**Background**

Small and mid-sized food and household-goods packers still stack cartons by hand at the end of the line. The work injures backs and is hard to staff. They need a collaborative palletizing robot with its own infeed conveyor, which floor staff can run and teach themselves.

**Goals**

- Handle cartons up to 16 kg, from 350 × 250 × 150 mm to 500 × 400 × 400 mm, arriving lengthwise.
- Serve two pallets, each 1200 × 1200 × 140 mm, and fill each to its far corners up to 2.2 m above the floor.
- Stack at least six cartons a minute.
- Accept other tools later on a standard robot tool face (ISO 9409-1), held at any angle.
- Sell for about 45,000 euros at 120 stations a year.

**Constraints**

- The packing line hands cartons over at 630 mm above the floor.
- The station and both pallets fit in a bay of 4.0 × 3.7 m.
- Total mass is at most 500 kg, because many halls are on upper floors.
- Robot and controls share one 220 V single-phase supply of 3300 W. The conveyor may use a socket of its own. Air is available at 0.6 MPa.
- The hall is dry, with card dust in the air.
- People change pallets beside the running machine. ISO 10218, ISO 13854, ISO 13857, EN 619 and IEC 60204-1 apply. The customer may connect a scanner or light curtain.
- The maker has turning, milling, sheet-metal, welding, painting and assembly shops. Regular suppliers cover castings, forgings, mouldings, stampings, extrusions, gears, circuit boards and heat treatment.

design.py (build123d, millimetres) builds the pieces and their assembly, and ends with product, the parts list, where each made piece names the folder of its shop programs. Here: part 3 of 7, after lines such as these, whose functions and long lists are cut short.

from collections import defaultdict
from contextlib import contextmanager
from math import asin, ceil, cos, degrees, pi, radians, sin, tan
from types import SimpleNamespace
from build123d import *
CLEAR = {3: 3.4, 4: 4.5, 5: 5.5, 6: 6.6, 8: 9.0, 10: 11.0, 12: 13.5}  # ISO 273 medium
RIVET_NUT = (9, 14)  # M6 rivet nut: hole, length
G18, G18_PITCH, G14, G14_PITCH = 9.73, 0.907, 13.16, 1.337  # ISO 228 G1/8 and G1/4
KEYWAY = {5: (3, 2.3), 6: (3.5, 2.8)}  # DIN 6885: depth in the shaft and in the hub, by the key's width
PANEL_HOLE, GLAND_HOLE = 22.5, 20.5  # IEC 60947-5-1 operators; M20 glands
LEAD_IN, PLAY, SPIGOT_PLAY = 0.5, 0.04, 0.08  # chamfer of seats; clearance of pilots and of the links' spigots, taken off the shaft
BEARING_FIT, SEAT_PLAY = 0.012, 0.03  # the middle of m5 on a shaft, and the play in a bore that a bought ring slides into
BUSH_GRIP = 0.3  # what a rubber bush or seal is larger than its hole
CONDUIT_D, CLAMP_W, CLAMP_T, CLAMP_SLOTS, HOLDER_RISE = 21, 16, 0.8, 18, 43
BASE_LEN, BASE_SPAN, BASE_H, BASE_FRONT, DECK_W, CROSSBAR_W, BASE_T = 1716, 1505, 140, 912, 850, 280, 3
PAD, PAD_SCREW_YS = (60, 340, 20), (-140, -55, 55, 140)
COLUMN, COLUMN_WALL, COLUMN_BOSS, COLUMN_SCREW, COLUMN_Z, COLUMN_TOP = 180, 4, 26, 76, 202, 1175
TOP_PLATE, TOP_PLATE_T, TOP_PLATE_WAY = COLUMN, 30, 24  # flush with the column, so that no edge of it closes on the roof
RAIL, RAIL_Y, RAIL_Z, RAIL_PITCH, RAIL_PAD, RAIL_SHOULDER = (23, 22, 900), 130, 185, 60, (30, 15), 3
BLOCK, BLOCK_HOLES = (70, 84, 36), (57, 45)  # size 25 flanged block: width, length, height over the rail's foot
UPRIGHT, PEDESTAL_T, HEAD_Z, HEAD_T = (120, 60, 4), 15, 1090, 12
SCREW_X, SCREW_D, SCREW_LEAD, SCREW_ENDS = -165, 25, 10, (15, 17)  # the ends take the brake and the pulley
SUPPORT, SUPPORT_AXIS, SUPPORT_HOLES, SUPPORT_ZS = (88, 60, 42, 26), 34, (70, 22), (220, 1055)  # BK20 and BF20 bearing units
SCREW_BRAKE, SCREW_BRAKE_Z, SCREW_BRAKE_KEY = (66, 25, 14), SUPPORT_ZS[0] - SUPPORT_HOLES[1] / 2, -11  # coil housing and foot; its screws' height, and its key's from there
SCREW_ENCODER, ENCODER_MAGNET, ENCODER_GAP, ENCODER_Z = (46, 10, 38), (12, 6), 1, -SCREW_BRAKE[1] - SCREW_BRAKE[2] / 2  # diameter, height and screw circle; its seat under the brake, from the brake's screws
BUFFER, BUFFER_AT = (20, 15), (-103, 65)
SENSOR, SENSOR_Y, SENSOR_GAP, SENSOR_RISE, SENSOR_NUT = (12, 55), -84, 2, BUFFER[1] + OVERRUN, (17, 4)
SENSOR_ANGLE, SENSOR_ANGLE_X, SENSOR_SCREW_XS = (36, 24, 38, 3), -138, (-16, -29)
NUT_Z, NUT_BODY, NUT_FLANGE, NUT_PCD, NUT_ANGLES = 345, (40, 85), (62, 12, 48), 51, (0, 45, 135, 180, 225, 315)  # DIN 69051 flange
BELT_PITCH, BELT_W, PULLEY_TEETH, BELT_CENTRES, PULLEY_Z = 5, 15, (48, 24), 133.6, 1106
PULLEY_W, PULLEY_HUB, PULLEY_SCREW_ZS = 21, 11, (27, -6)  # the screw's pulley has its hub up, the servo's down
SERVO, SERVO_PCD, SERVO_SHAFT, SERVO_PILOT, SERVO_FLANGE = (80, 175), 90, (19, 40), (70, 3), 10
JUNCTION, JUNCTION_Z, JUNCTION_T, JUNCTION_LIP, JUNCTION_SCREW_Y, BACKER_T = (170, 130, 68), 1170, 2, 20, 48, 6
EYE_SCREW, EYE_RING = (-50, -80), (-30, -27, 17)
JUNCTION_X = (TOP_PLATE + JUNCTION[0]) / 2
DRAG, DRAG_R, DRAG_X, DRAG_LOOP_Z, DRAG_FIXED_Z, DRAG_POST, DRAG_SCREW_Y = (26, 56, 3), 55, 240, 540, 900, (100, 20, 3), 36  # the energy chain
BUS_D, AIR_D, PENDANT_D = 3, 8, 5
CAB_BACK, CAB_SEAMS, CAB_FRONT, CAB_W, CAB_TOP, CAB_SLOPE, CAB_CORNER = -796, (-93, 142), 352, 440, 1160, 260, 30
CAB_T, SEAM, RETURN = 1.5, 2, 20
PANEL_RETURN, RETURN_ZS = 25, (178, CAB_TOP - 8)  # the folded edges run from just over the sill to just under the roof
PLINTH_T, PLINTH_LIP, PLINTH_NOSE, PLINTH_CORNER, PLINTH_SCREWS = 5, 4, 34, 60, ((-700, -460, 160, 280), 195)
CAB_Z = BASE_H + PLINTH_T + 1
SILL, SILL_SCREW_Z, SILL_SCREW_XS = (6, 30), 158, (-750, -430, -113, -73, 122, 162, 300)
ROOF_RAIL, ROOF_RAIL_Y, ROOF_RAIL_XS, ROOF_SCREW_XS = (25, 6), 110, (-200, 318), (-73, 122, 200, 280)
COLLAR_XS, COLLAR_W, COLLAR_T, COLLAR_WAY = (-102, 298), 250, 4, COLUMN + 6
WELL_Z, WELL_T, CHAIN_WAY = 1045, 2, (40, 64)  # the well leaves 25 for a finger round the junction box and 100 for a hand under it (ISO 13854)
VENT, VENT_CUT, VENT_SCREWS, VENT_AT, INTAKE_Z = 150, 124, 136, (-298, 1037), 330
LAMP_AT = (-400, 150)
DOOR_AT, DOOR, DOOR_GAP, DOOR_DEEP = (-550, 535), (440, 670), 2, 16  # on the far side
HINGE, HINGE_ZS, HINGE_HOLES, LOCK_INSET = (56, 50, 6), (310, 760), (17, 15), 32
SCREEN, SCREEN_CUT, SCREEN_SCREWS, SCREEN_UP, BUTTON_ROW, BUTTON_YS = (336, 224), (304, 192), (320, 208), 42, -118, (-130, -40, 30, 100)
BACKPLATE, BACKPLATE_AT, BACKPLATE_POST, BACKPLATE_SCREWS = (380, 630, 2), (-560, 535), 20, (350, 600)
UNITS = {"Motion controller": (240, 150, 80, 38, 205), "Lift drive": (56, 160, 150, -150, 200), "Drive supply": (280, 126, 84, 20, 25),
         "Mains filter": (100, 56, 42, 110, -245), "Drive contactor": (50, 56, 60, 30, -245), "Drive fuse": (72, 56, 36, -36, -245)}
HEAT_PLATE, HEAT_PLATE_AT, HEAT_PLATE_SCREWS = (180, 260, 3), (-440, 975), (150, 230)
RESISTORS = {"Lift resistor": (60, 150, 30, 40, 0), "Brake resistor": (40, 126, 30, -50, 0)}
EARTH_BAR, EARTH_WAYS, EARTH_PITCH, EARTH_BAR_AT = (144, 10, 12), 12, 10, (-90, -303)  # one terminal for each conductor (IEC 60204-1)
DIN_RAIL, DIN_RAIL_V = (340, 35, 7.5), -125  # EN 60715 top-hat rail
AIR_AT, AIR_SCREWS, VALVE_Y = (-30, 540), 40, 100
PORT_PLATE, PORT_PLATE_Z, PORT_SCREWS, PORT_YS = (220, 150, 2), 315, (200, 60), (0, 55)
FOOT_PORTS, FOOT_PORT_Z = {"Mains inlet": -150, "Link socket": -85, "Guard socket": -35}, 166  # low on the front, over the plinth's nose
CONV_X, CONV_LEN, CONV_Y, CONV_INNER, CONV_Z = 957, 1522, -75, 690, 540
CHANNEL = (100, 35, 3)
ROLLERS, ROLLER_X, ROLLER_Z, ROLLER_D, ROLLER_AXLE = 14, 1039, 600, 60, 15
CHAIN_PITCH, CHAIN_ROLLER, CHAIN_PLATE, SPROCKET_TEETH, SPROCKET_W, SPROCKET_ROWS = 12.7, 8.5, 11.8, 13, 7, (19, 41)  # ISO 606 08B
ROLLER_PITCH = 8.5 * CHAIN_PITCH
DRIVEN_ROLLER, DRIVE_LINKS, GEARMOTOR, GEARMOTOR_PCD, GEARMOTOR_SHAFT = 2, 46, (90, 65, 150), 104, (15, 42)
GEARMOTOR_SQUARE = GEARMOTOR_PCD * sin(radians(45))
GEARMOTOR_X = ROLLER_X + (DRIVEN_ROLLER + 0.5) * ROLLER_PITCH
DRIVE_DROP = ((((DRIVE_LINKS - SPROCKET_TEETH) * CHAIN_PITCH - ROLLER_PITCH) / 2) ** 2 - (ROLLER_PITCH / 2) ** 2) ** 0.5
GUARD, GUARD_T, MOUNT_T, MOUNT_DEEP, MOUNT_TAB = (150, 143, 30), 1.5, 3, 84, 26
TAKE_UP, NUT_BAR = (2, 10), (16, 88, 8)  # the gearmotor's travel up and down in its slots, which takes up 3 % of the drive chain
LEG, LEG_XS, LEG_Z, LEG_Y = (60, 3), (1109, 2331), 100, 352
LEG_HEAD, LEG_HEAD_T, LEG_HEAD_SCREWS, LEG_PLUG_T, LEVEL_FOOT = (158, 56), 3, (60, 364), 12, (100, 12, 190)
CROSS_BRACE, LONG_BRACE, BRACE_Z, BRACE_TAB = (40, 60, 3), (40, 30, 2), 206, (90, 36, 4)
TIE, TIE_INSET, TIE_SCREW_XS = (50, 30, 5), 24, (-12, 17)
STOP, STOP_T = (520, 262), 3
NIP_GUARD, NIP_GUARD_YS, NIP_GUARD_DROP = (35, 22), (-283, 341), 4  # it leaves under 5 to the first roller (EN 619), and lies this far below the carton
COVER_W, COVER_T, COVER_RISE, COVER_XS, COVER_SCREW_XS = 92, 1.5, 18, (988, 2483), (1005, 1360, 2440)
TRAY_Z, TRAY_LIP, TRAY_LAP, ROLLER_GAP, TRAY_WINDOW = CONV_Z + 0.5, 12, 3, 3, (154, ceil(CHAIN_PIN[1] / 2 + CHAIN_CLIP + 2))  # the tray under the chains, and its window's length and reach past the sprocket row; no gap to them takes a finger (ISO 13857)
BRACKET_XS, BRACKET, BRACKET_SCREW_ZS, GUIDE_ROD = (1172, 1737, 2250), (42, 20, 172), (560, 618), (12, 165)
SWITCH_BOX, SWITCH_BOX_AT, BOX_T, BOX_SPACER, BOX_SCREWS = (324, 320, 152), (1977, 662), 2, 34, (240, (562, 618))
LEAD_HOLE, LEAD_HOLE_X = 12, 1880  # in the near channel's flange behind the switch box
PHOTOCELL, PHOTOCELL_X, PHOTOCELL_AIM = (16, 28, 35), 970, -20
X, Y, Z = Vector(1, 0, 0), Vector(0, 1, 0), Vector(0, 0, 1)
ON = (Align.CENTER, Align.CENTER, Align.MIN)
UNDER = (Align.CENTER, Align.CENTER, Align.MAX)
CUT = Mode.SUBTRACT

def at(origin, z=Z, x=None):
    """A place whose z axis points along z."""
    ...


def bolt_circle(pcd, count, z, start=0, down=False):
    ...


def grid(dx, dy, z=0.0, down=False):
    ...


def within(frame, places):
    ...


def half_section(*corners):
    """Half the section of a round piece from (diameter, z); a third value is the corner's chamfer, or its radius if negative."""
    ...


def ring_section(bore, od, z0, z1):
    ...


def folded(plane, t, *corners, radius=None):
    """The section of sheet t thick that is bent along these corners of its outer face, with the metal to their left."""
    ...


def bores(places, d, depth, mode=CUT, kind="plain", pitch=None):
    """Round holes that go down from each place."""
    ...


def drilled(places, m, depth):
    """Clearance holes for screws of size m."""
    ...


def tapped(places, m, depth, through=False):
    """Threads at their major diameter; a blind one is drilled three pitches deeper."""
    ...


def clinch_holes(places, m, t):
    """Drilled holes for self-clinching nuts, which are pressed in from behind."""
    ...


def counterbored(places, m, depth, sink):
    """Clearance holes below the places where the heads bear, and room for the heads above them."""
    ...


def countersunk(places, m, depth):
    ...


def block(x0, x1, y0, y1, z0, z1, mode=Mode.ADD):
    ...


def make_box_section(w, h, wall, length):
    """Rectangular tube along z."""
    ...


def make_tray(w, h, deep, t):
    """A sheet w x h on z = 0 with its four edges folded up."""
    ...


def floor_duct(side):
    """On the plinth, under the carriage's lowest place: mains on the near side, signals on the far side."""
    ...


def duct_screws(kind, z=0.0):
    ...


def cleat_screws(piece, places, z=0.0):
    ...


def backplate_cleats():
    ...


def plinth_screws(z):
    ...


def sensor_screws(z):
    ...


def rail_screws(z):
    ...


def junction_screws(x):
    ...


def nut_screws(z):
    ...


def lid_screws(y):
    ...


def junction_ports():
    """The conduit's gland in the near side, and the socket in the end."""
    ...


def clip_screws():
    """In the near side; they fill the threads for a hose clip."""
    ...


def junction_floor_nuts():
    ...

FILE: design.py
def make_junction_tray():
    length, w, h = JUNCTION
    wall = Pos(-length / 2 + JUNCTION_T, 0, COLUMN_TOP - JUNCTION_Z)
    with BuildPart() as tray:
        add(make_tray(length, w, h - 2, JUNCTION_T))
        drilled(within(wall, junction_screws(0)), 5, JUNCTION_T)
        bores([wall * at((0, 0, TOP_PLATE_T / 2), X)], TOP_PLATE_WAY + 0.5, JUNCTION_T)
        bores(junction_ports(), GLAND_HOLE, JUNCTION_T)
        clinch_holes(lid_screws(w / 2) + clip_screws() + within(Pos(-JUNCTION_X, 0, -JUNCTION_Z), junction_floor_nuts()), 4, JUNCTION_T)
        block(DRAG_X - JUNCTION_X - DRAG[0] / 2, DRAG_X - JUNCTION_X + DRAG[0] / 2 - 1, -25, 25, 0, JUNCTION_T, CUT)
        drilled(within(Pos(DRAG_X - JUNCTION_X, 0), chain_end_screws(JUNCTION_T)), 5, JUNCTION_T)
    return tray.part


def make_junction_backer():
    """Welded inside the tray's end, between its sides; the origin lies on the way for the wires."""
    low, high = JUNCTION_Z + 2 * JUNCTION_T, JUNCTION_Z + JUNCTION[2] - 4
    with BuildPart() as backer:
        with BuildSketch() as outline:
            with Locations((0, (low + high - TOP_PLATE_T) / 2 - COLUMN_TOP)):
                Rectangle(JUNCTION[1] - 2 * JUNCTION_T, high - low)
            fillet(outline.vertices(), 3)
        extrude(amount=BACKER_T)
        drilled([at((side * JUNCTION_SCREW_Y, 0, BACKER_T)) for side in (-1, 1)], 5, BACKER_T)
        bores([at((0, 0, BACKER_T))], TOP_PLATE_WAY + 0.5, BACKER_T)
    return backer.part


def make_junction_lid():
    length, w, h = JUNCTION
    y, top = w / 2 + JUNCTION_T, h + JUNCTION_T
    with BuildPart() as lid:
        extrude(folded(Plane.YZ, JUNCTION_T, (y, top - JUNCTION_LIP), (y, top), (-y, top), (-y, top - JUNCTION_LIP)), length / 2, both=True)
        drilled(lid_screws(y), 4, JUNCTION_T)
        with BuildSketch(Plane(junction_ports()[0])):
            RectangleRounded(32, 28, 4)  # round the conduit's gland
        extrude(amount=JUNCTION_T, mode=CUT)
    return lid.part


def chain_end_screws(z):
    return [at((0, side * DRAG_SCREW_Y, z)) for side in (-1, 1)]


def drag_post_screws(x):
    return [at((x, side * DRAG_SCREW_Y, DRAG_FIXED_Z - BASE_H - 12), X) for side in (-1, 1)]


def make_chain_post():
    """A channel on the deck that the energy chain's fixed strand lies against."""
    w, deep, t = DRAG_POST
    with BuildPart() as post:
        extrude(folded(Plane.XY, t, (-deep, -w / 2), (0, -w / 2), (0, w / 2), (-deep, w / 2)), DRAG_FIXED_Z - BASE_H + 10)
        clinch_holes(drag_post_screws(0), 5, t)
    return post.part


def make_chain_end(moving):
    """An end bracket of the energy chain with its first link, which hangs down from z = 0; the chain's run is drawn as a thick cable."""
    deep, w, wall = DRAG
    with BuildPart() as end:
        Box(deep + 2 * wall, w, 60, align=UNDER)
        Box(deep, w - 2 * wall, 60, align=UNDER, mode=CUT)
        for side in (-1, 1):
            if moving:
                block(-deep / 2, deep / 2, side * w / 2, side * 43, -8, 0)
            else:
                block(-deep / 2 - wall, 2 - deep / 2, side * w / 2, side * 43, -24, 0)
        if moving:
            bores(chain_end_screws(0), 5, 8)
        else:
            drilled(within(Pos(0, 0, BASE_H - DRAG_FIXED_Z), drag_post_screws(2 - deep / 2)), 5, wall + 2)
    return end.part


def rail_section(gap=0.0):
    w, h, _ = RAIL
    side = [(w / 2, 0), (w / 2, 6), (8.3, 10), (8.3, 13), (w / 2, 16), (w / 2, h - 2), (w / 2 - 2, h)]
    with BuildSketch() as section:
        Polygon(*[(y + gap, z + gap * (z > 17)) for y, z in side], *[(-y - gap, z + gap * (z > 17)) for y, z in side[::-1]], align=None)
    return Plane.YZ * section.sketch


def make_rail():
    with BuildPart() as rail:
        extrude(rail_section(), RAIL[2])
        counterbored(rail_screws(RAIL[1] - 9), 6, RAIL[1] - 9, 9)
    return rail.part


def make_rail_block():
    w, length, h = BLOCK
    with BuildPart() as carriage:
        block(-length / 2, length / 2, -23.5, 23.5, 5.5, h - 1)
        block(-29, 29, -w / 2, w / 2, h - 14, h)
        extrude(rail_section(0.05), length, both=True, mode=CUT)
        bores(grid(*BLOCK_HOLES[::-1], h), 8, 14)
    return carriage.part


def keyseat(d, z, length):
    """The seat for a parallel key in a shaft along z."""
    with BuildSketch(Plane.YZ.offset(d / 2 - KEYWAY[key_width(d)][0])) as seat:
        with Locations((0, z)):
            SlotOverall(length, key_width(d), rotation=90)
    extrude(seat.sketch, 4, mode=CUT)


def key_width(d):
    return 6 if d > 17 else 5


def make_ball_screw():
    """z is the height above the floor; the ball track is drawn plain."""
    low, high = SUPPORT_ZS[0] + SUPPORT_HOLES[1] / 2 + SUPPORT[3] / 2, SUPPORT_ZS[1] - SUPPORT[2] / 2
    (stub, end), tip = SCREW_ENDS, SCREW_BRAKE_Z + SCREW_BRAKE_KEY - 14
    with BuildPart() as screw:
        revolve(half_section((0, tip), (stub, tip, 1), (stub, low - 22), (20 + BEARING_FIT, low - 22, 1), (20 + BEARING_FIT, low), (SCREW_D, low), (SCREW_D, high), (20, high), (20, HEAD_Z + 2),
                             (end, HEAD_Z + 2), (end, PULLEY_Z + 34, 1), (0, PULLEY_Z + 34)), Axis.Z)
        keyseat(stub, SCREW_BRAKE_Z + SCREW_BRAKE_KEY, 20)
        keyseat(end, PULLEY_Z + 16, 25)
    return screw.part


def make_screw_brake():
    """Spring-applied brake on the screw itself, which holds the lift even without its belt; its foot lies toward -x, with its screws at z = 0."""
    (od, length, foot), w = SCREW_BRAKE, SUPPORT[0]
    with BuildPart() as brake:
        block(-SUPPORT_AXIS, 16, -w / 2, w / 2, -foot / 2, foot / 2)
        revolve(half_section((0, -foot / 2 - length), (od, -foot / 2 - length, 1), (od, -foot / 2), (od - 12, -foot / 2), (od - 12, foot / 2), (0, foot / 2)), Axis.Z)
        revolve(half_section((0, -50), (26, -50), (26, -14), (od - 10, -14), (od - 10, -10), (26, -10), (26, foot), (0, foot)), Axis.Z, mode=CUT)
        drilled(support_screws((0,), 16), 8, 16 + SUPPORT_AXIS)
        bores(encoder_screws(ENCODER_Z), 3, 8)
    return brake.part


def encoder_screws(z):
    return bolt_circle(SCREW_ENCODER[2], 3, z, down=True)


def make_screw_encoder():
    """Reads the magnet on the screw's end, so that a broken belt shows; z = 0 is the brake's underside."""
    od, h, _ = SCREW_ENCODER
    with BuildPart() as encoder:
        Cylinder(od / 2, h, align=UNDER)
        drilled(encoder_screws(-h), 3, h)
    return encoder.part


def make_screw_brake_disc():
    bore, rim = SCREW_ENDS[0], SCREW_BRAKE[0] - 12
    with BuildPart() as disc:
        revolve(half_section((bore, -23), (24, -23), (24, -13.9), (rim, -13.9), (rim, -10.1), (24, -10.1), (24, 1), (bore, 1)), Axis.Z)
        hub_keyway(bore, -23, 1)
    return disc.part


def make_ball_nut():
    (od, length), (flange, t, flats) = NUT_BODY, NUT_FLANGE
    with BuildPart() as nut:
        revolve(half_section((SCREW_D + 0.1, -t), (flange, -t), (flange, 0), (od, 0), (od, length - t, 1), (SCREW_D + 0.1, length - t)), Axis.Z)
        Box(flange, flats, 3 * length, mode=Mode.INTERSECT)
        drilled(nut_screws(-t), 6, t)
    return nut.part


def support_screws(rows, x):
    return [at((x, side * SUPPORT_HOLES[0] / 2, z), X) for side in (-1, 1) for z in rows]


def make_screw_support(length, rows):
    """BK20 or BF20: a block round the screw's axis, with its foot toward -x."""
    w, h = SUPPORT[:2]
    with BuildPart() as support:
        block(-SUPPORT_AXIS, 16, -w / 2, w / 2, -length / 2, length / 2)
        block(16, h - SUPPORT_AXIS, -26, 26, -length / 2, length / 2)
        revolve(half_section((0, -length), (28.1, -length), (28.1, -4), (34.1, -4), (34.1, 4), (28.1, 4), (28.1, length), (0, length)), Axis.Z, mode=CUT)
        drilled(support_screws(rows, 16), 8, 16 + SUPPORT_AXIS)
    return support.part


def make_support_bush(length):
    """The inner rings of a bearing unit."""
    with BuildPart() as bush:
        revolve(half_section((20, -length / 2), (28, -length / 2), (28, -3.97), (34, -3.97), (34, 3.97), (28, 3.97), (28, length / 2), (20, length / 2)), Axis.Z)
    return bush.part


def make_servo_body():
    """An 80 mm flange servo with its brake and encoder; the flange's face is z = 0."""
    w, length = SERVO
    with BuildPart() as servo:
        Box(w, w, length - 25, align=UNDER)
        chamfer(servo.edges().filter_by(Axis.Z), 4)
        with GridLocations(w, w, 2, 2):
            with Locations((0, 0, -SERVO_FLANGE)):
                Box(30, 30, length, align=UNDER, mode=CUT)  # room for the nuts
        Cylinder(32, length, align=UNDER)
        Cylinder(SERVO_PILOT[0] / 2, SERVO_PILOT[1], align=ON)
        block(-w / 2 - 14, 0, -12, 12, -length + 30, -length + 60)  # sockets
        bores([at((0, 0, SERVO_PILOT[1]))], SERVO_SHAFT[0] + 0.1, 30 + SERVO_PILOT[1])
        drilled(bolt_circle(SERVO_PCD, 4, 0, 45), 6, SERVO_FLANGE)
    return servo.part


def make_keyed_shaft(d, length, key_z, key_len):
    """A motor's shaft, which reaches 29 into its case, with its keyseat."""
    with BuildPart() as shaft:
        revolve(half_section((0, -29), (d, -29), (d, length, 1), (0, length)), Axis.Z)
        keyseat(d, key_z, key_len)
    return shaft.part


def hub_keyway(bore, z0, z1):
    width = key_width(bore)
    block(0, bore / 2 + KEYWAY[width][1], -width / 2, width / 2, z0, z1, CUT)


def hub_features(bore, hub, z0, z1, screw_z):
    """Bore, keyway and the set screw's thread of a pulley or sprocket."""
    bores([at((0, 0, z1))], bore, z1 - z0)
    hub_keyway(bore, z0, z1)
    bores([at((0, hub / 2, screw_z), Y)], 5, hub / 2)


def pulley_d(teeth):
    return teeth * BELT_PITCH / pi - 1.14


def make_pulley(teeth, bore, screw_z, flanged):
    """Only the small one has flanges, so that the endless belt is hooked over it and slides onto the large one."""
    d, hub = pulley_d(teeth), bore + 14
    low, high = (0, PULLEY_W + PULLEY_HUB) if screw_z > 0 else (-PULLEY_HUB, PULLEY_W)
    with BuildPart() as pulley:
        Cylinder(d / 2, PULLEY_W, align=ON)
        with PolarLocations(d / 2 - 0.5, teeth):
            Cylinder(1.55, PULLEY_W, align=ON, mode=CUT)
        revolve(ring_section(0, hub, low, high), Axis.Z)
        for z in (0, PULLEY_W - 1.5) if flanged else ():
            revolve(ring_section(0, d + 7, z, z + 1.5), Axis.Z)
        hub_features(bore, hub, low, high, screw_z)
    return pulley.part


def make_belt():
    """Its back, round the screw's pulley at the origin and the servo's toward -x."""
    big, small = (pulley_d(teeth) / 2 for teeth in PULLEY_TEETH)
    lean = asin((big - small) / BELT_CENTRES)
    with BuildPart() as belt:
        with BuildSketch():
            for grow, mode in ((1.7, Mode.ADD), (0, CUT)):
                a, b = (-(big + grow) * sin(lean), (big + grow) * cos(lean)), (-BELT_CENTRES - (small + grow) * sin(lean), (small + grow) * cos(lean))
                with BuildLine():
                    Line(a, b)
                    ThreePointArc(b, (-BELT_CENTRES - small - grow, 0), (b[0], -b[1]))
                    Line((b[0], -b[1]), (a[0], -a[1]))
                    ThreePointArc((a[0], -a[1]), (big + grow, 0), a)
                make_face(mode=mode)
        extrude(amount=BELT_W)
    return belt.part


def make_buffer():
    with BuildPart() as buffer:
        revolve(half_section((0, -10), (6, -10), (6, 0), (BUFFER[0], 0), (BUFFER[0], BUFFER[1], -2), (0, BUFFER[1])), Axis.Z)
    return buffer.part


def make_limit_switch():
    """Inductive switch in an M12 barrel; its face is z = 0."""
    d, length = SENSOR
    with BuildPart() as switch:
        revolve(half_section((0, -length), (d - 2, -length, 1), (d - 2, 8 - length), (d, 8 - length), (d, 0, 0.5), (0, 0)), Axis.Z)
    return switch.part


def make_sensor_angle():
    """Its slot sets the height at which the switch trips."""
    reach, w, h, t = SENSOR_ANGLE
    with BuildPart() as angle:
        extrude(folded(Plane.XZ, t, (-reach, 0), (0, 0), (0, h)), w / 2, both=True)
        with BuildSketch(Plane.YZ):
            with Locations((0, SENSOR_RISE)):
                SlotCenterToCenter(3, SENSOR[0] + 0.5, rotation=90)
        extrude(amount=-t, mode=CUT)
        drilled(sensor_screws(t), 5, t)
    return angle.part


# ---------------------------------------------------------------- cabinet
def sill_screws(side, x0=CAB_BACK, x1=CAB_FRONT, inset=0.0):
    return [at((x, side * (CAB_W / 2 - inset), SILL_SCREW_Z), Y * side) for x in SILL_SCREW_XS if x0 < x < x1]

def roof_screws(z, x0=CAB_BACK, x1=CAB_FRONT, sides=(-1, 1)):
    return [at((x, side * ROOF_RAIL_Y, z)) for x in ROOF_SCREW_XS if x0 < x < x1 for side in sides]


def make_plinth():
    x0, x1 = CAB_BACK - PLINTH_LIP, CAB_FRONT + PLINTH_NOSE
    with BuildPart() as plinth:
        with BuildSketch() as outline:
            with Locations(((x0 + x1) / 2, 0)):
                Rectangle(x1 - x0, CAB_W + 2 * PLINTH_LIP)
            fillet(outline.vertices().group_by(Axis.X)[-1], PLINTH_CORNER)
            with Locations(((CAB_BACK + CAB_FRONT) / 2, 0)):
                RectangleRounded(CAB_FRONT - CAB_BACK - 60, PAD[1] + 20, 20, mode=CUT)
        extrude(amount=PLINTH_T)
        drilled(plinth_screws(PLINTH_T), 6, PLINTH_T)
        for side in (-1, 1):
            tapped(within(Pos(0, 0, -BASE_H) * floor_duct(side), duct_screws("floor")), 4, PLINTH_T, through=True)
    return plinth.part


def make_sill():
    """A flat bar on edge along each side of the plinth; its outer face is y = 0."""
    with BuildPart() as sill:
        block(CAB_BACK + 8, ROOF_RAIL_XS[1], 0, SILL[0], 0, SILL[1])
        tapped(within(Pos(0, CAB_W / 2, -BASE_H - PLINTH_T), sill_screws(-1)), 5, SILL[0], through=True)
    return sill.part


def vent_place(intake):
    """Air comes in low at the back, and the fan blows it out high on the near side."""
    return at((CAB_BACK, 0, INTAKE_Z), -X, Y) if intake else at((VENT_AT[0], -CAB_W / 2, VENT_AT[1]), -Y)


def window(place, size, screws):
    """A cut-out in the cabinet's skin, and holes for the four screws that hold what sits in it."""
    with Locations(place):
        Box(*size, 2 * CAB_T + 1, mode=CUT)
    drilled(within(place, grid(*screws)), 4, CAB_T)


def door_hinges():
    """z out of the far side, x toward the door, y upward along the pin."""
    return [at((DOOR_AT[0] + DOOR[0] / 2 + DOOR_GAP / 2, CAB_W / 2, z), Y, -X) for z in HINGE_ZS]


def leaf_screws(side, z):
    return [at((side * HINGE_HOLES[0], y * HINGE_HOLES[1], z)) for y in (-1, 1)]


def make_console_side(side):
    """The rear section's side: near (-1) with the vent, or far (1) with the door."""
    x1, y = CAB_SEAMS[0] - SEAM / 2, CAB_W / 2
    with BuildPart() as panel:
        with BuildSketch(Plane.XZ.offset(-side * (y - CAB_T / 2))) as outline:
            Polygon((CAB_BACK, CAB_Z), (x1 - 2 * CAB_T, CAB_Z), (x1 - 2 * CAB_T, CAB_TOP), (CAB_BACK + CAB_SLOPE, CAB_TOP), (CAB_BACK, CAB_TOP - CAB_SLOPE), align=None)
            fillet([v for v in outline.vertices() if v.X < CAB_BACK + CAB_SLOPE + 1 and v.Y > CAB_Z + 1], 2 * CAB_T)
        extrude(amount=CAB_T / 2, both=True)
        edge = [(x1 - RETURN, side * y), (x1, side * y), (x1, side * (y - RETURN))]
        extrude(folded(Plane.XY.offset(CAB_Z + SILL[1] + 2), CAB_T, *edge[::-side]), CAB_TOP - CAB_Z - SILL[1] - 8, dir=Z)
        drilled(sill_screws(side, x1=x1), 5, CAB_T)
        if side < 0:
            window(vent_place(False), (VENT_CUT, VENT_CUT), (VENT_SCREWS, VENT_SCREWS))
        else:
            with Locations((DOOR_AT[0], y, DOOR_AT[1])):
                Box(DOOR[0] + 2 * DOOR_GAP, 4 * CAB_T, DOOR[1] + 2 * DOOR_GAP, mode=CUT)
            drilled([hinge * screw for hinge in door_hinges() for screw in leaf_screws(-1, 0)], 5, CAB_T)
    return panel.part


def slope_place(across, up):
    """On the sloped face: x across the cabinet, y up the slope."""
    return at((CAB_BACK + CAB_SLOPE / 2, 0, CAB_TOP - CAB_SLOPE / 2), Z - X, -Y) * Pos(across, up)


def lamp_places():
    return [at((LAMP_AT[0], side * LAMP_AT[1], CAB_TOP)) for side in (-1, 1)]


def isolator_place():
    return at((CAB_BACK, 90, CAB_TOP - CAB_SLOPE - 120), -X, Y)


def make_console_wrap():
    """Back, sloped screen face and roof in one sheet."""
    corners = (CAB_SEAMS[0] - SEAM / 2, CAB_TOP), (CAB_BACK + CAB_SLOPE, CAB_TOP), (CAB_BACK, CAB_TOP - CAB_SLOPE), (CAB_BACK, CAB_Z)
    with BuildPart() as wrap:
        extrude(folded(Plane.XZ, CAB_T, *corners), CAB_W / 2 - CAB_T, both=True)
        window(slope_place(0, SCREEN_UP), SCREEN_CUT, SCREEN_SCREWS)
        window(vent_place(True), (VENT_CUT, VENT_CUT), (VENT_SCREWS, VENT_SCREWS))
        bores([*(slope_place(y, BUTTON_ROW) for y in BUTTON_YS), *lamp_places(), isolator_place()], PANEL_HOLE, CAB_T)
    return wrap.part


def make_roof_rail():
    with BuildPart() as rail:
        block(*ROOF_RAIL_XS, -ROOF_RAIL[0] / 2, ROOF_RAIL[0] / 2, -ROOF_RAIL[1], 0)
        tapped([at((x, 0, 0)) for x in ROOF_SCREW_XS], 5, ROOF_RAIL[1], through=True)
    return rail.part


def edge_return(x, side, onward, deep):
    """Folds a side wall's upright edge at x into the cabinet, with a relief at each end; the wall lies onward (1 or -1) from there."""
    (low, high), y = RETURN_ZS, side * CAB_W / 2
    block(x, x + onward * (2 * CAB_T + 0.5), y, y - side * CAB_T, low - CAB_T, high + CAB_T, CUT)
    edge = [(x + onward * deep, y), (x, y), (x, y - side * deep)]
    extrude(folded(Plane.XY.offset(low), CAB_T, *edge[::onward * side]), high - low, dir=Z)


def make_middle_panel():
    """The removable section beside the column, stiffened by both its folded edges; it is drawn on the near side about its own middle."""
    middle, y, half = sum(CAB_SEAMS) / 2, -CAB_W / 2, (CAB_SEAMS[1] - CAB_SEAMS[0] - SEAM) / 2
    with BuildPart() as panel:
        extrude(folded(Plane.YZ, CAB_T, (-COLUMN / 2 - 4, CAB_TOP), (y, CAB_TOP), (y, CAB_Z)), half, both=True)
        for end in (-1, 1):
            edge_return(end * half, -1, -end, PANEL_RETURN)
        drilled(within(Pos(-middle, 0), sill_screws(-1, *CAB_SEAMS) + roof_screws(CAB_TOP, *CAB_SEAMS, sides=(-1,))), 5, CAB_T)
    return panel.part


def front_place(y, z):
    """On the front face: x across the cabinet, y upward."""
    return at((CAB_FRONT, y, z), X, Y)


def air_screws():
    return [front_place(y + dy, AIR_AT[1] + 20) for y in (AIR_AT[0], VALVE_Y) for dy in (-AIR_SCREWS / 2, AIR_SCREWS / 2)]


def foot_ports():
    return [front_place(y, FOOT_PORT_Z) for y in FOOT_PORTS.values()]


def port_screws(z):
    return [at((side * PORT_SCREWS[0] / 2, k * PORT_SCREWS[1], z)) for side in (-1, 1) for k in (-1, 0, 1)]


def make_front_cover():
    x0, y = CAB_SEAMS[1] + SEAM / 2, CAB_W / 2
    with BuildPart() as cover:
        extrude(folded(Plane.XY.offset(CAB_Z), CAB_T, (x0, -y), (CAB_FRONT, -y), (CAB_FRONT, y), (x0, y), radius=CAB_CORNER - CAB_T), CAB_TOP - CAB_T - CAB_Z, dir=Z)
        for side in (-1, 1):
            edge_return(x0, side, 1, RETURN)
        drilled(sill_screws(-1, x0) + sill_screws(1, x0) + air_screws(), 5, CAB_T)
        with Locations(front_place(0, PORT_PLATE_Z)):
            Box(PORT_PLATE[0] - 44, PORT_PLATE[1] - 30, 4 * CAB_T, mode=CUT)
        drilled(within(front_place(0, PORT_PLATE_Z), port_screws(0)), 5, CAB_T)
        bores(foot_ports(), GLAND_HOLE, CAB_T)
    return cover.part


def make_front_lid():
    x0 = CAB_SEAMS[1] + SEAM / 2
    with BuildPart() as lid:
        with BuildSketch() as outline:
            with Locations(((x0 + CAB_FRONT) / 2, 0)):
                Rectangle(CAB_FRONT - x0, CAB_W)
            fillet(outline.vertices().group_by(Axis.X)[-1], CAB_CORNER)
            RectangleRounded(2 * COLLAR_XS[1] + 2, COLLAR_WAY + 2, 2, mode=CUT)
        extrude(amount=CAB_T)
        drilled(roof_screws(CAB_T, x0), 5, CAB_T)
    return lid.part


def make_collar():
    """The black plate round the column and the well."""
    with BuildPart() as collar:
        with BuildSketch():
            with Locations((sum(COLLAR_XS) / 2, 0)):
                RectangleRounded(COLLAR_XS[1] - COLLAR_XS[0], COLLAR_W, 8)
            with Locations((-COLLAR_WAY / 2, 0)):
                RectangleRounded(2 * COLLAR_XS[1], COLLAR_WAY, 6, align=(Align.MIN, Align.CENTER), mode=CUT)
        extrude(amount=COLLAR_T)
        drilled(roof_screws(COLLAR_T), 5, COLLAR_T)
    return collar.part


def make_well():
    """Hangs in the collar under the junction box, and shuts the roof but for the energy chain's own way; the column closes its open end."""
    w, top, low = COLLAR_WAY / 2, CAB_TOP + COLLAR_T, WELL_Z - WELL_T
    with BuildPart() as well:
        extrude(folded(Plane.YZ.offset(w), WELL_T, (-w, top), (-w, low), (w, low), (w, top)), COLLAR_XS[1] - w, dir=X)
        with BuildSketch(Plane.XY.offset(low)):
            with Locations((DRAG_X, 0)):
                RectangleRounded(*CHAIN_WAY, 4)
        extrude(amount=WELL_T, mode=CUT)
    return well.part


def make_well_end():
    """Welded into the well's far end."""
    with BuildPart() as end:
        with BuildSketch() as outline:
            Rectangle(COLLAR_WAY - 2 * WELL_T, CAB_TOP + COLLAR_T - WELL_Z, align=(Align.CENTER, Align.MIN))
            fillet(outline.vertices().group_by(Axis.Y)[0], WELL_T)
        extrude(amount=WELL_T)
    return end.part


def port_places(z):
    return [at((y, v, z)) for y in PORT_YS for v in (-30, 30)]


def make_port_plate():
    """Carries the service socket and the glands for the valves' lead and hoses."""
    w, h, t = PORT_PLATE
    with BuildPart() as plate:
        with BuildSketch():
            RectangleRounded(w, h, 5)
        extrude(amount=t)
        drilled(port_screws(t), 5, t)
        bores(port_places(t), GLAND_HOLE, t)
    return plate.part


def door_place():
    """The door's outer face; z points into the cabinet, y upward."""
    return at((DOOR_AT[0], CAB_W / 2, DOOR_AT[1]), -Y)


def lock_place():
    return door_place() * at((-DOOR[0] / 2 + LOCK_INSET, 0, 0), -Z, -X)


def make_door():
    here = door_place().inverse()
    with BuildPart() as door:
        add(make_tray(*DOOR, DOOR_DEEP, CAB_T))
        drilled([here * hinge * screw for hinge in door_hinges() for screw in leaf_screws(1, 0)], 5, CAB_T)
        bores([here * lock_place()], GLAND_HOLE, CAB_T)
    return door.part


def make_door_stop():
    """A Z behind the opening's edge: the door shuts on its front, and the lock's tongue goes behind it."""
    deep = DOOR_DEEP - CAB_T
    with BuildPart() as stop:
        extrude(folded(Plane.XY, CAB_T, (15, -deep), (-1.5, -deep), (-1.5, 0), (-19, 0)), 150, both=True)
    return stop.part


def unit_screws(h, z):
    return [at((0, side * (h / 2 + 7), z)) for side in (-1, 1)]


def din_screws(z):
    return [at((side * (DIN_RAIL[0] / 2 - 10), DIN_RAIL_V, z)) for side in (-1, 1)]


def earth_bar_screws(z):
    return [at((side * (EARTH_BAR[0] / 2 - 5), 0, z)) for side in (-1, 1)]


def earth_way(k):
    """The middle of a terminal's hole in the earth bar."""
    return Vector((k - (EARTH_WAYS - 1) / 2) * EARTH_PITCH, 0, EARTH_BAR[2] / 2)


def make_earth_bar():
    """Its clamping screws are drawn as part of it."""
    _, w, h = EARTH_BAR
    with BuildPart() as bar:
        Box(*EARTH_BAR, align=ON)
        bores([at(earth_way(k) + Y * w / 2, Y) for k in range(EARTH_WAYS)], 4.5, w)
        bores([at((earth_way(k).X, 0, h + 3)) for k in range(EARTH_WAYS)], 6.5, 3, Mode.ADD)
        drilled(earth_bar_screws(h), 4, h)
    return bar.part


def screws_of(units, z):
    return [Pos(u, v) * screw for _, h, _, u, v in units.values() for screw in unit_screws(h, z)]


def backplate_screws():
    return screws_of(UNITS, 0) + din_screws(0) + within(Pos(EARTH_BAR_AT), earth_bar_screws(0)) + cleat_screws("Mains cleat", backplate_cleats())


def make_backplate():
    """Its face is z = 0."""
    with BuildPart() as plate:
        Box(*BACKPLATE, align=UNDER)
        drilled(grid(*BACKPLATE_SCREWS), 6, BACKPLATE[2])
        clinch_holes(backplate_screws(), 4, BACKPLATE[2])
    return plate.part


def make_resistor_plate():
    """Spreads the braking resistors' heat, and stands off the wall so that air passes both its faces; its face is z = 0."""
    w, h, t = HEAT_PLATE
    with BuildPart() as plate:
        with BuildSketch():
            RectangleRounded(w, h, 6)
        extrude(amount=-t)
        drilled(grid(*HEAT_PLATE_SCREWS), 6, t)
        clinch_holes(screws_of(RESISTORS, 0), 4, t)
    return plate.part


def make_din_rail():
    length, w, h = DIN_RAIL
    with BuildPart() as rail:
        with BuildSketch(Plane.YZ):
            side = [(13.5, 0), (13.5, h - 1), (w / 2, h - 1), (w / 2, h), (12.5, h), (12.5, 1)]
            Polygon(*side, *[(-y, z) for y, z in side[::-1]], align=None)
        extrude(amount=length / 2, both=True)
        drilled(within(Pos(0, -DIN_RAIL_V), din_screws(1)), 4, 1)
    return rail.part


def make_panel_unit(w, h, deep):
    """A cased unit with two mounting lugs, cooling slots and a row of terminals."""
    with BuildPart() as unit:
        Box(w, h, deep, align=ON)
        Box(min(w, 30), h + 28, 2, align=ON)
        block(-w / 2 + 6, w / 2 - 6, -h / 2 + 4, -h / 2 + 16, deep, deep + 10)
        with Locations(*[(0, h / 2 - 10 - 8 * k, deep) for k in range(3)]):
            Box(w - 16, 3, 4, mode=CUT)
        drilled(unit_screws(h, 2), 4, 2)
    return unit.part


def make_rail_unit(w, h, deep):
    """A unit that clips on the top-hat rail, with terminals on both shoulders."""
    rail_w, rail_h = DIN_RAIL[1:]
    with BuildPart() as unit:
        block(-w / 2, w / 2, -h / 2, h / 2, 3, deep - 16)
        block(-w / 2, w / 2, -h / 4, h / 4, deep - 16, deep)
        block(-w, w, -rail_w / 2 + 0.6, rail_w / 2 - 0.6, 0, rail_h, CUT)
        block(-w, w, -rail_w / 2, rail_w / 2, rail_h - 1, rail_h, CUT)
    return unit.part


def make_vent():
    """Louvred grille with the frame for its filter mat; the panel's face is z = 0."""
    with BuildPart() as vent:
        with BuildSketch():
            RectangleRounded(VENT, VENT, 4)
        extrude(amount=9)
        block(-VENT_CUT / 2 + 1, VENT_CUT / 2 - 1, -VENT_CUT / 2 + 1, VENT_CUT / 2 - 1, -14, 0)
        block(-VENT_CUT / 2 + 4, VENT_CUT / 2 - 4, -VENT_CUT / 2 + 4, VENT_CUT / 2 - 4, -14, 2, CUT)
        with Locations(*[at((0, (k - 5) * 11.5, 6), (0, -0.5, 1)) for k in range(11)]):
            Box(VENT - 22, 6, 11, mode=CUT)
        bores(grid(VENT_SCREWS, VENT_SCREWS, down=True), 4, 7.5)
    return vent.part


def make_fan():
    """The 120 mm fan behind the grille."""
    with BuildPart() as fan:
        block(-60, 60, -60, 60, -39, -14)
        revolve(ring_section(44, 114, -39, -14), Axis.Z, mode=CUT)
        with PolarLocations(39, 7):
            with Locations(Location((0, 0, -26), (35, 0, 0))):
                Box(39, 24, 1.5)
    return fan.part


def make_screen_glass():
    with BuildPart() as glass:
        Box(291, 163, 1, align=ON)
    return glass.part


def make_screen():
    with BuildPart() as screen:
        with BuildSketch():
            RectangleRounded(*SCREEN, 8)
        extrude(amount=9)
        Box(SCREEN_CUT[0] - 2, SCREEN_CUT[1] - 2, 45, align=UNDER)
        block(-147, 147, -83, 83, 8, 9, CUT)
        bores(grid(*SCREEN_SCREWS, down=True), 4, 7.5)
    return screen.part


def make_operator(*head):
    """A 22 mm panel device: its threaded barrel, and the head's outline above the panel's face."""
    with BuildPart() as device:
        revolve(half_section((0, -14), (22, -14), (22, 0), *head), Axis.Z)
    return device.part


def make_push_button():
    return make_operator((29, 0), (29, 10, 1), (24, 10), (24, 13, -2), (0, 13))


def make_stop_button():
    return make_operator((34, 0), (34, 14), (26, 18), (26, 24), (46, 26), (46, 42, -8), (0, 42))


def make_lamp():
    return make_operator((45, 0), (45, 20, -3), (0, 20))


def make_isolator():
    with BuildPart() as isolator:
        add(make_operator((56, 0), (52, 20), (0, 20)))
        with BuildSketch():
            RectangleRounded(64, 64, 6)
        extrude(amount=6)
    return isolator.part


def make_isolator_knob():
    with BuildPart() as knob:
        revolve(ring_section(0, 46, 20, 26), Axis.Z)
        with BuildSketch(Plane.XY.offset(26)):
            SlotOverall(48, 12, rotation=30)
        extrude(amount=14)
    return knob.part


def make_contact_block():
    """Ring nut with contacts, switch body or lamp behind the panel; z = 0 bears on the panel's back."""
    with BuildPart() as contacts:
        Cylinder(15, 14, align=ON)
        block(-15, 15, -20, 20, 14, 44)
        bores([at((0, 0, 0), -Z)], 22, 16)
    return contacts.part


def make_way_bush():
    """Lines the way from the junction box into the top plate."""
    with BuildPart() as bush:
        revolve(half_section((TOP_PLATE_WAY - 3, -18), (TOP_PLATE_WAY + BUSH_GRIP, -18, LEAD_IN), (TOP_PLATE_WAY + BUSH_GRIP, 0), (TOP_PLATE_WAY + 4, 0), (TOP_PLATE_WAY + 4, 2), (TOP_PLATE_WAY - 3, 2, -1)), Axis.Z)
    return bush.part


def make_grommet():
    """In the near channel's lower flange."""
    t, rim = CHANNEL[2], LEAD_HOLE + 4
    with BuildPart() as grommet:
        revolve(half_section((6, -t - 2), (LEAD_HOLE - 1, -t - 2), (LEAD_HOLE + 1.4, -t), (LEAD_HOLE, -t), (LEAD_HOLE, 0), (rim, 0), (rim, 2, -1), (6, 2)), Axis.Z)
    return grommet.part


def make_gland(bore, length):
    """M20 body with a hexagon and a domed nut or a socket's shell; the panel's face is z = 0."""
    with BuildPart() as gland:
        with BuildSketch():
            RegularPolygon(12.5, 6, major_radius=False)
        extrude(amount=5)
        revolve(half_section((0, -10), (20, -10), (20, 5), (25, 5), (25, length, 2), (0, length)), Axis.Z)
        if bore:
            Hole(bore / 2)
    return gland.part


def make_pendant_socket():
    """A square housing on an M20 thread, with its cap on; the panel's face is z = 0, and y is upward."""
    with BuildPart() as socket:
        Cylinder(10, 10, align=UNDER)
        for w, h, length in ((40, 44, 5), (32, 36, 20), (26, 28, 34)):
            with BuildSketch():
                RectangleRounded(w, h, 3)
            extrude(amount=length)
    return socket.part


def regulator_ports():
    """Inlet and outlet, G1/4."""
    return [at((side * 24, 4, 38), X * side) for side in (-1, 1)]


def valve_ports():
    """Inlet, suction and blow-off, G1/4."""
    return [at((-24, 4, 38), -X), at((-12, -28, 36), -Y), at((12, -28, 36), -Y)]


def make_filter_regulator():
    """Body, bowl and gauge; z = 0 lies on the cabinet, y is upward."""
    with BuildPart() as unit:
        block(-28, 28, -2, 42, 0, 12)
        block(-24, 24, -12, 36, 12, 62)
        with Locations(at((0, -12, 38), -Y)):
            Cylinder(22, 108, align=ON)
            Cylinder(8, 130, align=ON)
        with Locations(at((0, -74, 38), -Y)):
            with PolarLocations(22, 6):
                Box(4, 7, 66, mode=CUT)  # the windows in the bowl's guard
        with Locations((0, 12, 62)):
            Cylinder(19, 14, align=ON)
        bores([at((x, 20, 0), -Z) for x in (-AIR_SCREWS / 2, AIR_SCREWS / 2)], 5, 9)
        bores(regulator_ports(), G14, 11)
    return unit.part


def make_regulator_knob():
    """The conical bonnet and the fluted knob."""
    with BuildPart() as knob:
        revolve(half_section((0, 0), (46, 0), (46, 8), (30, 19), (30, 22), (34, 22), (34, 60, -4), (0, 60)), Axis.Z)
        with Locations((0, 0, 28)):
            with PolarLocations(17.5, 12):
                Cylinder(1.5, 32, align=ON, mode=CUT)
    return knob.part


def make_air_elbow():
    """The regulator's inlet, whose leg swivels toward the shop's air line."""
    with BuildPart() as elbow:
        revolve(half_section((0, -7), (G14, -7, LEAD_IN), (G14, 0), (18, 0), (18, 7, 1), (15, 7), (15, 25, -5), (0, 25)), Axis.Z)
        leg = at((0, -26, 16), -Y)
        bores([leg], 14, 26, Mode.ADD)
        bores([leg, at((0, 0, -7), -Z)], 5, 27)
        bores([leg], AIR_D, 15)
    return elbow.part


def make_valve():
    """Two solenoid valves on one base: a 3/2 for the ejectors, and a 2/2 for the blow-off, which keeps the bars tight while it is shut."""
    with BuildPart() as valve:
        block(-28, 28, -30, 42, 0, 12)
        block(-24, 24, -28, 22, 12, 50)
        for x in (-12, 12):
            block(x - 11, x + 11, 22, 56, 14, 46)
        bores([at((x, 20, 0), -Z) for x in (-AIR_SCREWS / 2, AIR_SCREWS / 2)], 5, 9)
        bores(valve_ports(), G14, 11)
    return valve.part


def make_hinge_leaf(side):
    """One half of the door's hinge; the door's half (1) has the middle knuckle, which turns on the other's pin."""
    w, length, t = HINGE
    third = length / 6
    with BuildPart() as leaf:
        block(side * t, side * w / 2, -length / 2, length / 2, 0, t)
        for y0, y1 in [(-third + 0.1, third - 0.1)] if side > 0 else [(-length / 2, -third), (third, length / 2)]:
            block(0, side * t, y0, y1, 1, t)
            with Locations(at((0, y0, t), Y)):
                Cylinder(t - 0.5, y1 - y0, align=ON)
        with Locations(at((0, 0, t), Y)):
            Cylinder(2.55, length, mode=CUT) if side > 0 else Cylinder(2.5, length)
        countersunk(leaf_screws(side, t), 5, t)
    return leaf.part


def make_lock_body():
    with BuildPart() as body:
        revolve(half_section((12.1, -16), (20, -16), (20, 0), (28, 0), (26, 4), (16.1, 4), (16.1, 0), (12.1, 0)), Axis.Z)
    return body.part


def make_lock_plug():
    with BuildPart() as plug:
        revolve(half_section((0, -DOOR_DEEP - CAB_T), (12, -DOOR_DEEP - CAB_T), (12, 0), (16, 0), (16, 4), (0, 4)), Axis.Z)
        block(-4, 4, -4, 4, -DOOR_DEEP - CAB_T - 2.9, -DOOR_DEEP)
        block(-5, 5, -1, 1, 1, 4, CUT)
        bores([at((0, 0, -DOOR_DEEP - CAB_T - 2.9), -Z)], 5, 9)
    return plug.part


def make_lock_tongue():
    with BuildPart() as tongue:
        with BuildSketch():
            with Locations((LOCK_INSET / 2 - 4, 0)):
                SlotOverall(LOCK_INSET + 10, 18)
            Rectangle(8.05, 8.05, mode=CUT)
        extrude(amount=-3)
    return tongue.part


def make_base_eye():
    """Holds the conduit beside the arm's foot; z = 0 lies on the top plate, with the origin on its screw."""
    x, y, _ = EYE_RING
    with BuildPart() as eye:
        block(-8, 8, y, 7, 0, 5)
        block(x - 6, 8, y - 6, y + 13, 0, 5)
        with Locations(at(EYE_RING, X)):
            Cylinder(CONDUIT_D / 2 + 6, 12)
            Cylinder(CONDUIT_D / 2 + 0.5, 12, mode=CUT)
        drilled([at((0, 0, 5))], 5, 5)
    return eye.part


# ---------------------------------------------------------------- conveyor; y = 0 is its middle
ROLLER_XS = [ROLLER_X + k * ROLLER_PITCH for k in range(ROLLERS)]
TIE_XS = (CONV_X + TIE_INSET, CONV_X + CONV_LEN - TIE_INSET)
WEB_Y, EDGE_Y, FLANGE_Y = CONV_INNER / 2 + CHANNEL[2], CONV_INNER / 2 + CHANNEL[1], LEG_HEAD_SCREWS[1]
CONV_TOP = CONV_Z + CHANNEL[0]
SPROCKET_Z = -EDGE_Y + 4 + MOUNT_DEEP + CONV_INNER / 2 - SPROCKET_ROWS[DRIVEN_ROLLER % 2]  # on the gearmotor's shaft


def axle_screws(side):
    return [at((x, side * WEB_Y, ROLLER_Z), Y * side) for x in ROLLER_XS]


def under_flange(xs, side, drop=0.0):
    return [at((x, side * FLANGE_Y, CONV_Z - drop), -Z) for x in xs]


def leg_screw_xs():
    return [x + dx * LEG_HEAD_SCREWS[0] for x in LEG_XS for dx in (-1, 1)]


def tie_screw_xs():
    return [x + facing * dx for x, facing in zip(TIE_XS, (1, -1)) for dx in TIE_SCREW_XS]


def mount_screw_xs():
    return [GEARMOTOR_X + dx * (GUARD[0] / 2 + MOUNT_TAB / 2 + 1) for dx in (-1, 1)]


def bracket_screws(y):
    return [at((x, -y, z), -Y) for x in BRACKET_XS for z in BRACKET_SCREW_ZS]


def box_screws(y):
    return [at((SWITCH_BOX_AT[0] + dx * BOX_SCREWS[0] / 2, -y, z), -Y) for dx in (-1, 1) for z in BOX_SCREWS[1]]


def channel_nuts(side):
    """The places of a channel's M6 nuts."""
    below = under_flange([*tie_screw_xs(), *leg_screw_xs(), *(mount_screw_xs() if side < 0 else [])], side)
    return below + (bracket_screws(WEB_Y) + box_screws(WEB_Y) if side < 0 else [])


def photocell_screw():
    return at((PHOTOCELL_X, -FLANGE_Y, CONV_TOP))


def lead_hole():
    return at((LEAD_HOLE_X, -FLANGE_Y, CONV_Z), -Z)


def make_side_channel(side):
    t, web, edge = CHANNEL[2], side * CONV_INNER / 2, side * EDGE_Y
    corners = [(edge, CONV_TOP), (web, CONV_TOP), (web, CONV_Z), (edge, CONV_Z)]
    with BuildPart() as channel:
        extrude(folded(Plane.YZ.offset(CONV_X), t, *corners[::side]), CONV_LEN, dir=X)
        drilled(axle_screws(side), 8, t)
        clinch_holes(channel_nuts(side), 6, t)
        if side < 0:
            clinch_holes([photocell_screw()], 4, t)
            bores([lead_hole()], LEAD_HOLE, t)
    return channel.part


def make_leg():
    with BuildPart() as leg:
        add(make_box_section(LEG[0], LEG[0], LEG[1], CONV_Z - 2 * LEG_HEAD_T - 1 - LEG_Z - LEG_PLUG_T))
    return leg.part


def make_leg_plug():
    with BuildPart() as plug:
        with BuildSketch():
            RectangleRounded(LEG[0], LEG[0], 2 * LEG[1])
        extrude(amount=LEG_PLUG_T)
        tapped([at((0, 0, LEG_PLUG_T))], LEVEL_FOOT[1], LEG_PLUG_T, through=True)
    return plug.part


def make_leg_head():
    """A saddle with tapering cheeks over a leg's top; z = 0 lies under the channel and +y is outward."""
    (length, h), w = LEG_HEAD, LEG[0] / 2 + LEG_HEAD_T
    with BuildPart() as head:
        extrude(folded(Plane.YZ, LEG_HEAD_T, (w, -h), (w, 0), (-w, 0), (-w, -h)), length / 2, both=True)
        with BuildSketch(Plane.XZ):
            Polygon((-length / 2, 0), (-length / 2, -18), (-w - 4, -h), (w + 4, -h), (length / 2, -18), (length / 2, 0), align=None)
        extrude(amount=w, both=True, mode=Mode.INTERSECT)
        drilled([at((dx * LEG_HEAD_SCREWS[0], FLANGE_Y - LEG_Y, 0)) for dx in (-1, 1)], 6, LEG_HEAD_T)
    return head.part


def brace_screws(z):
    return [at((side * (BRACE_TAB[0] / 2 - 11), 0, z)) for side in (-1, 1)]


def make_cross_brace():
    """Along z, between two legs; the long brace is screwed to two rivet nuts in its +x face."""
    length = 2 * LEG_Y - LEG[0]
    with BuildPart() as brace:
        add(make_box_section(*CROSS_BRACE, length))
        bores(within(at((CROSS_BRACE[0] / 2, 0, length / 2), X, Z), brace_screws(0.5)), RIVET_NUT[0], CROSS_BRACE[2] + 1)
    return brace.part


def make_long_brace():
    with BuildPart() as brace:
        add(make_box_section(*LONG_BRACE, LEG_XS[1] - LEG_XS[0] - CROSS_BRACE[0] - 2 * BRACE_TAB[2]))
    return brace.part


def make_brace_tab():
    with BuildPart() as tab:
        with BuildSketch():
            RectangleRounded(BRACE_TAB[0], BRACE_TAB[1] + 4, 4)
            Circle(4, mode=CUT)  # vent
        extrude(amount=BRACE_TAB[2])
        drilled(brace_screws(BRACE_TAB[2]), 6, BRACE_TAB[2])
    return tab.part


def stop_screws(z):
    return [at((-TIE_INSET + 10, y, z)) for y in (-200, 0, 200)]


def make_tie():
    """An angle under both channels, drawn upside down; the origin lies under the end stop's face."""
    w, h, t = TIE
    with BuildPart() as tie:
        block(-TIE_INSET, w - TIE_INSET, -EDGE_Y, EDGE_Y, 0, t)
        block(-TIE_INSET, t - TIE_INSET, -EDGE_Y, EDGE_Y, 0, h)
        drilled([at((x, side * FLANGE_Y, t)) for x in TIE_SCREW_XS for side in (-1, 1)], 6, t)
        tapped(stop_screws(t), 5, t, through=True)
    return tie.part


def make_end_stop():
    """The plate that the carton runs against; it stands on the tie."""
    with BuildPart() as stop:
        extrude(folded(Plane.XZ, STOP_T, (-TIE_INSET, 0), (0, 0), (0, STOP[1])), STOP[0] / 2, both=True)
        drilled(stop_screws(STOP_T), 5, STOP_T)
    return stop.part


def make_nip_guard():
    """An angle welded to the end stop, which fills the gap that the first roller turns down into."""
    (reach, leg), (y0, y1) = NIP_GUARD, NIP_GUARD_YS
    top = ROLLER_Z + ROLLER_D / 2 - NIP_GUARD_DROP - CONV_Z
    with BuildPart() as guard:
        extrude(folded(Plane.XZ.offset(-y0), STOP_T, (reach, top), (0, top), (0, top - leg)), y1 - y0, dir=Y)
    return guard.part


def cover_screws(y):
    return [at((x, -y, CONV_TOP + 7), -Y) for x in COVER_SCREW_XS]


def roller_notches(y, open_to):
    """Ways for the rollers through a guard's wall at y; they are open up (1) or down (-1)."""
    d = ROLLER_D + 2 * ROLLER_GAP
    with BuildSketch(Plane.XZ.offset(-y)) as notches:
        with Locations(*[(x, ROLLER_Z + open_to * 10) for x in ROLLER_XS]):
            SlotCenterToCenter(20, d, rotation=90)
    extrude(notches.sketch, 2 * COVER_T, both=True, mode=CUT)


def make_chain_cover():
    """Its inner lip comes down between the rollers, into the tray."""
    top, lip = CONV_TOP + COVER_RISE, COVER_W - EDGE_Y
    with BuildPart() as cover:
        extrude(folded(Plane.YZ.offset(COVER_XS[0]), COVER_T, (lip, ROLLER_Z - TRAY_LAP), (lip, top), (-EDGE_Y, top), (-EDGE_Y, CONV_TOP)), COVER_XS[1] - COVER_XS[0], dir=X)
        roller_notches(lip, -1)
        drilled(cover_screws(EDGE_Y), 5, COVER_T)
    return cover.part


def make_chain_tray():
    """Closes the chains in from below, between the rollers and at both ends; the drive chain goes down through a window that is open to the channel's web."""
    (x0, x1), t, relief = COVER_XS, COVER_T, 2 * COVER_T + 0.5
    web, wall, top = -CONV_INNER / 2, COVER_W - EDGE_Y + t + 0.5, CONV_TOP + COVER_RISE - 2 * t
    with BuildPart() as tray:
        extrude(folded(Plane.YZ.offset(x0 + relief), t, (web, TRAY_Z + TRAY_LIP), (web, TRAY_Z), (wall, TRAY_Z), (wall, ROLLER_Z + TRAY_LAP)), x1 - x0 - 2 * relief, dir=X)
        extrude(folded(Plane.XZ.offset(-web - relief), t, (x0, top), (x0, TRAY_Z), (x1, TRAY_Z), (x1, top)), wall - web - 2 * relief - 0.5, dir=Y)
        for x in (x0, x1 - t):
            block(x, x + t, 2 * t - EDGE_Y, web + relief, CONV_TOP + 1, top)
        roller_notches(wall, 1)
        with BuildSketch(Plane.XY.offset(TRAY_Z)):
            with Locations((GEARMOTOR_X, web)):
                RectangleRounded(TRAY_WINDOW[0], 2 * (SPROCKET_ROWS[DRIVEN_ROLLER % 2] + TRAY_WINDOW[1]), 2)
        extrude(amount=TRAY_LIP, mode=CUT)
    return tray.part


def make_cover_block():
    """Welded on the channel under the chain cover."""
    with BuildPart() as lug:
        Box(30, 14, 12, align=UNDER)
        tapped([at((0, 0, 0))], 5, 12, through=True)
    return lug.part


def guard_screws(x):
    return [at((side * x, -EDGE_Y + 17, CONV_Z - GUARD[1] / 2), X * side) for side in (-1, 1)]


def gearmotor_place():
    """The gearbox's face on the back of its mount; z points toward the chain, y upward."""
    return at((0, -EDGE_Y + 4 + MOUNT_DEEP, ROLLER_Z - DRIVE_DROP), -Y)

def make_motor_mount():
    """A U under the near channel, with slots that tension the drive chain."""
    w, y0, low = GUARD[0] / 2 - GUARD_T, -EDGE_Y + 4, CONV_Z - GUARD[1] + GUARD_T + 1
    up, down = TAKE_UP
    with BuildPart() as mount:
        extrude(folded(Plane.XY.offset(low), MOUNT_T, (w, y0), (w, y0 + MOUNT_DEEP), (-w, y0 + MOUNT_DEEP), (-w, y0)), CONV_Z - 2 * MOUNT_T - low, dir=Z)
        for side in (-1, 1):
            tab = [(side * (w + MOUNT_TAB), CONV_Z), (side * (w - MOUNT_T), CONV_Z), (side * (w - MOUNT_T), CONV_Z - 20)]
            extrude(folded(Plane.XZ.offset(-y0), MOUNT_T, *tab[::side]), MOUNT_TAB, dir=Y)
        drilled(within(Pos(-GEARMOTOR_X, 0), under_flange(mount_screw_xs(), -1, MOUNT_T)), 6, MOUNT_T)
        with BuildSketch(Plane(gearmotor_place() * Pos(0, (up - down) / 2))):
            SlotCenterToCenter(up + down, 24, rotation=90)
            with PolarLocations(GEARMOTOR_PCD / 2, 4, 45, rotate=False):
                SlotCenterToCenter(up + down, CLEAR[6], rotation=90)
        extrude(amount=MOUNT_T, mode=CUT)
        clinch_holes(guard_screws(w), 4, MOUNT_T)
    return mount.part


def make_nut_bar():
    """Lies behind the chain and takes two of the gearmotor's screws, so that all four are worked from the motor's open side."""
    with BuildPart() as bar:
        Box(*NUT_BAR, align=ON)
        tapped([at((0, side * GEARMOTOR_SQUARE / 2, NUT_BAR[2])) for side in (-1, 1)], 6, NUT_BAR[2], through=True)
    return bar.part
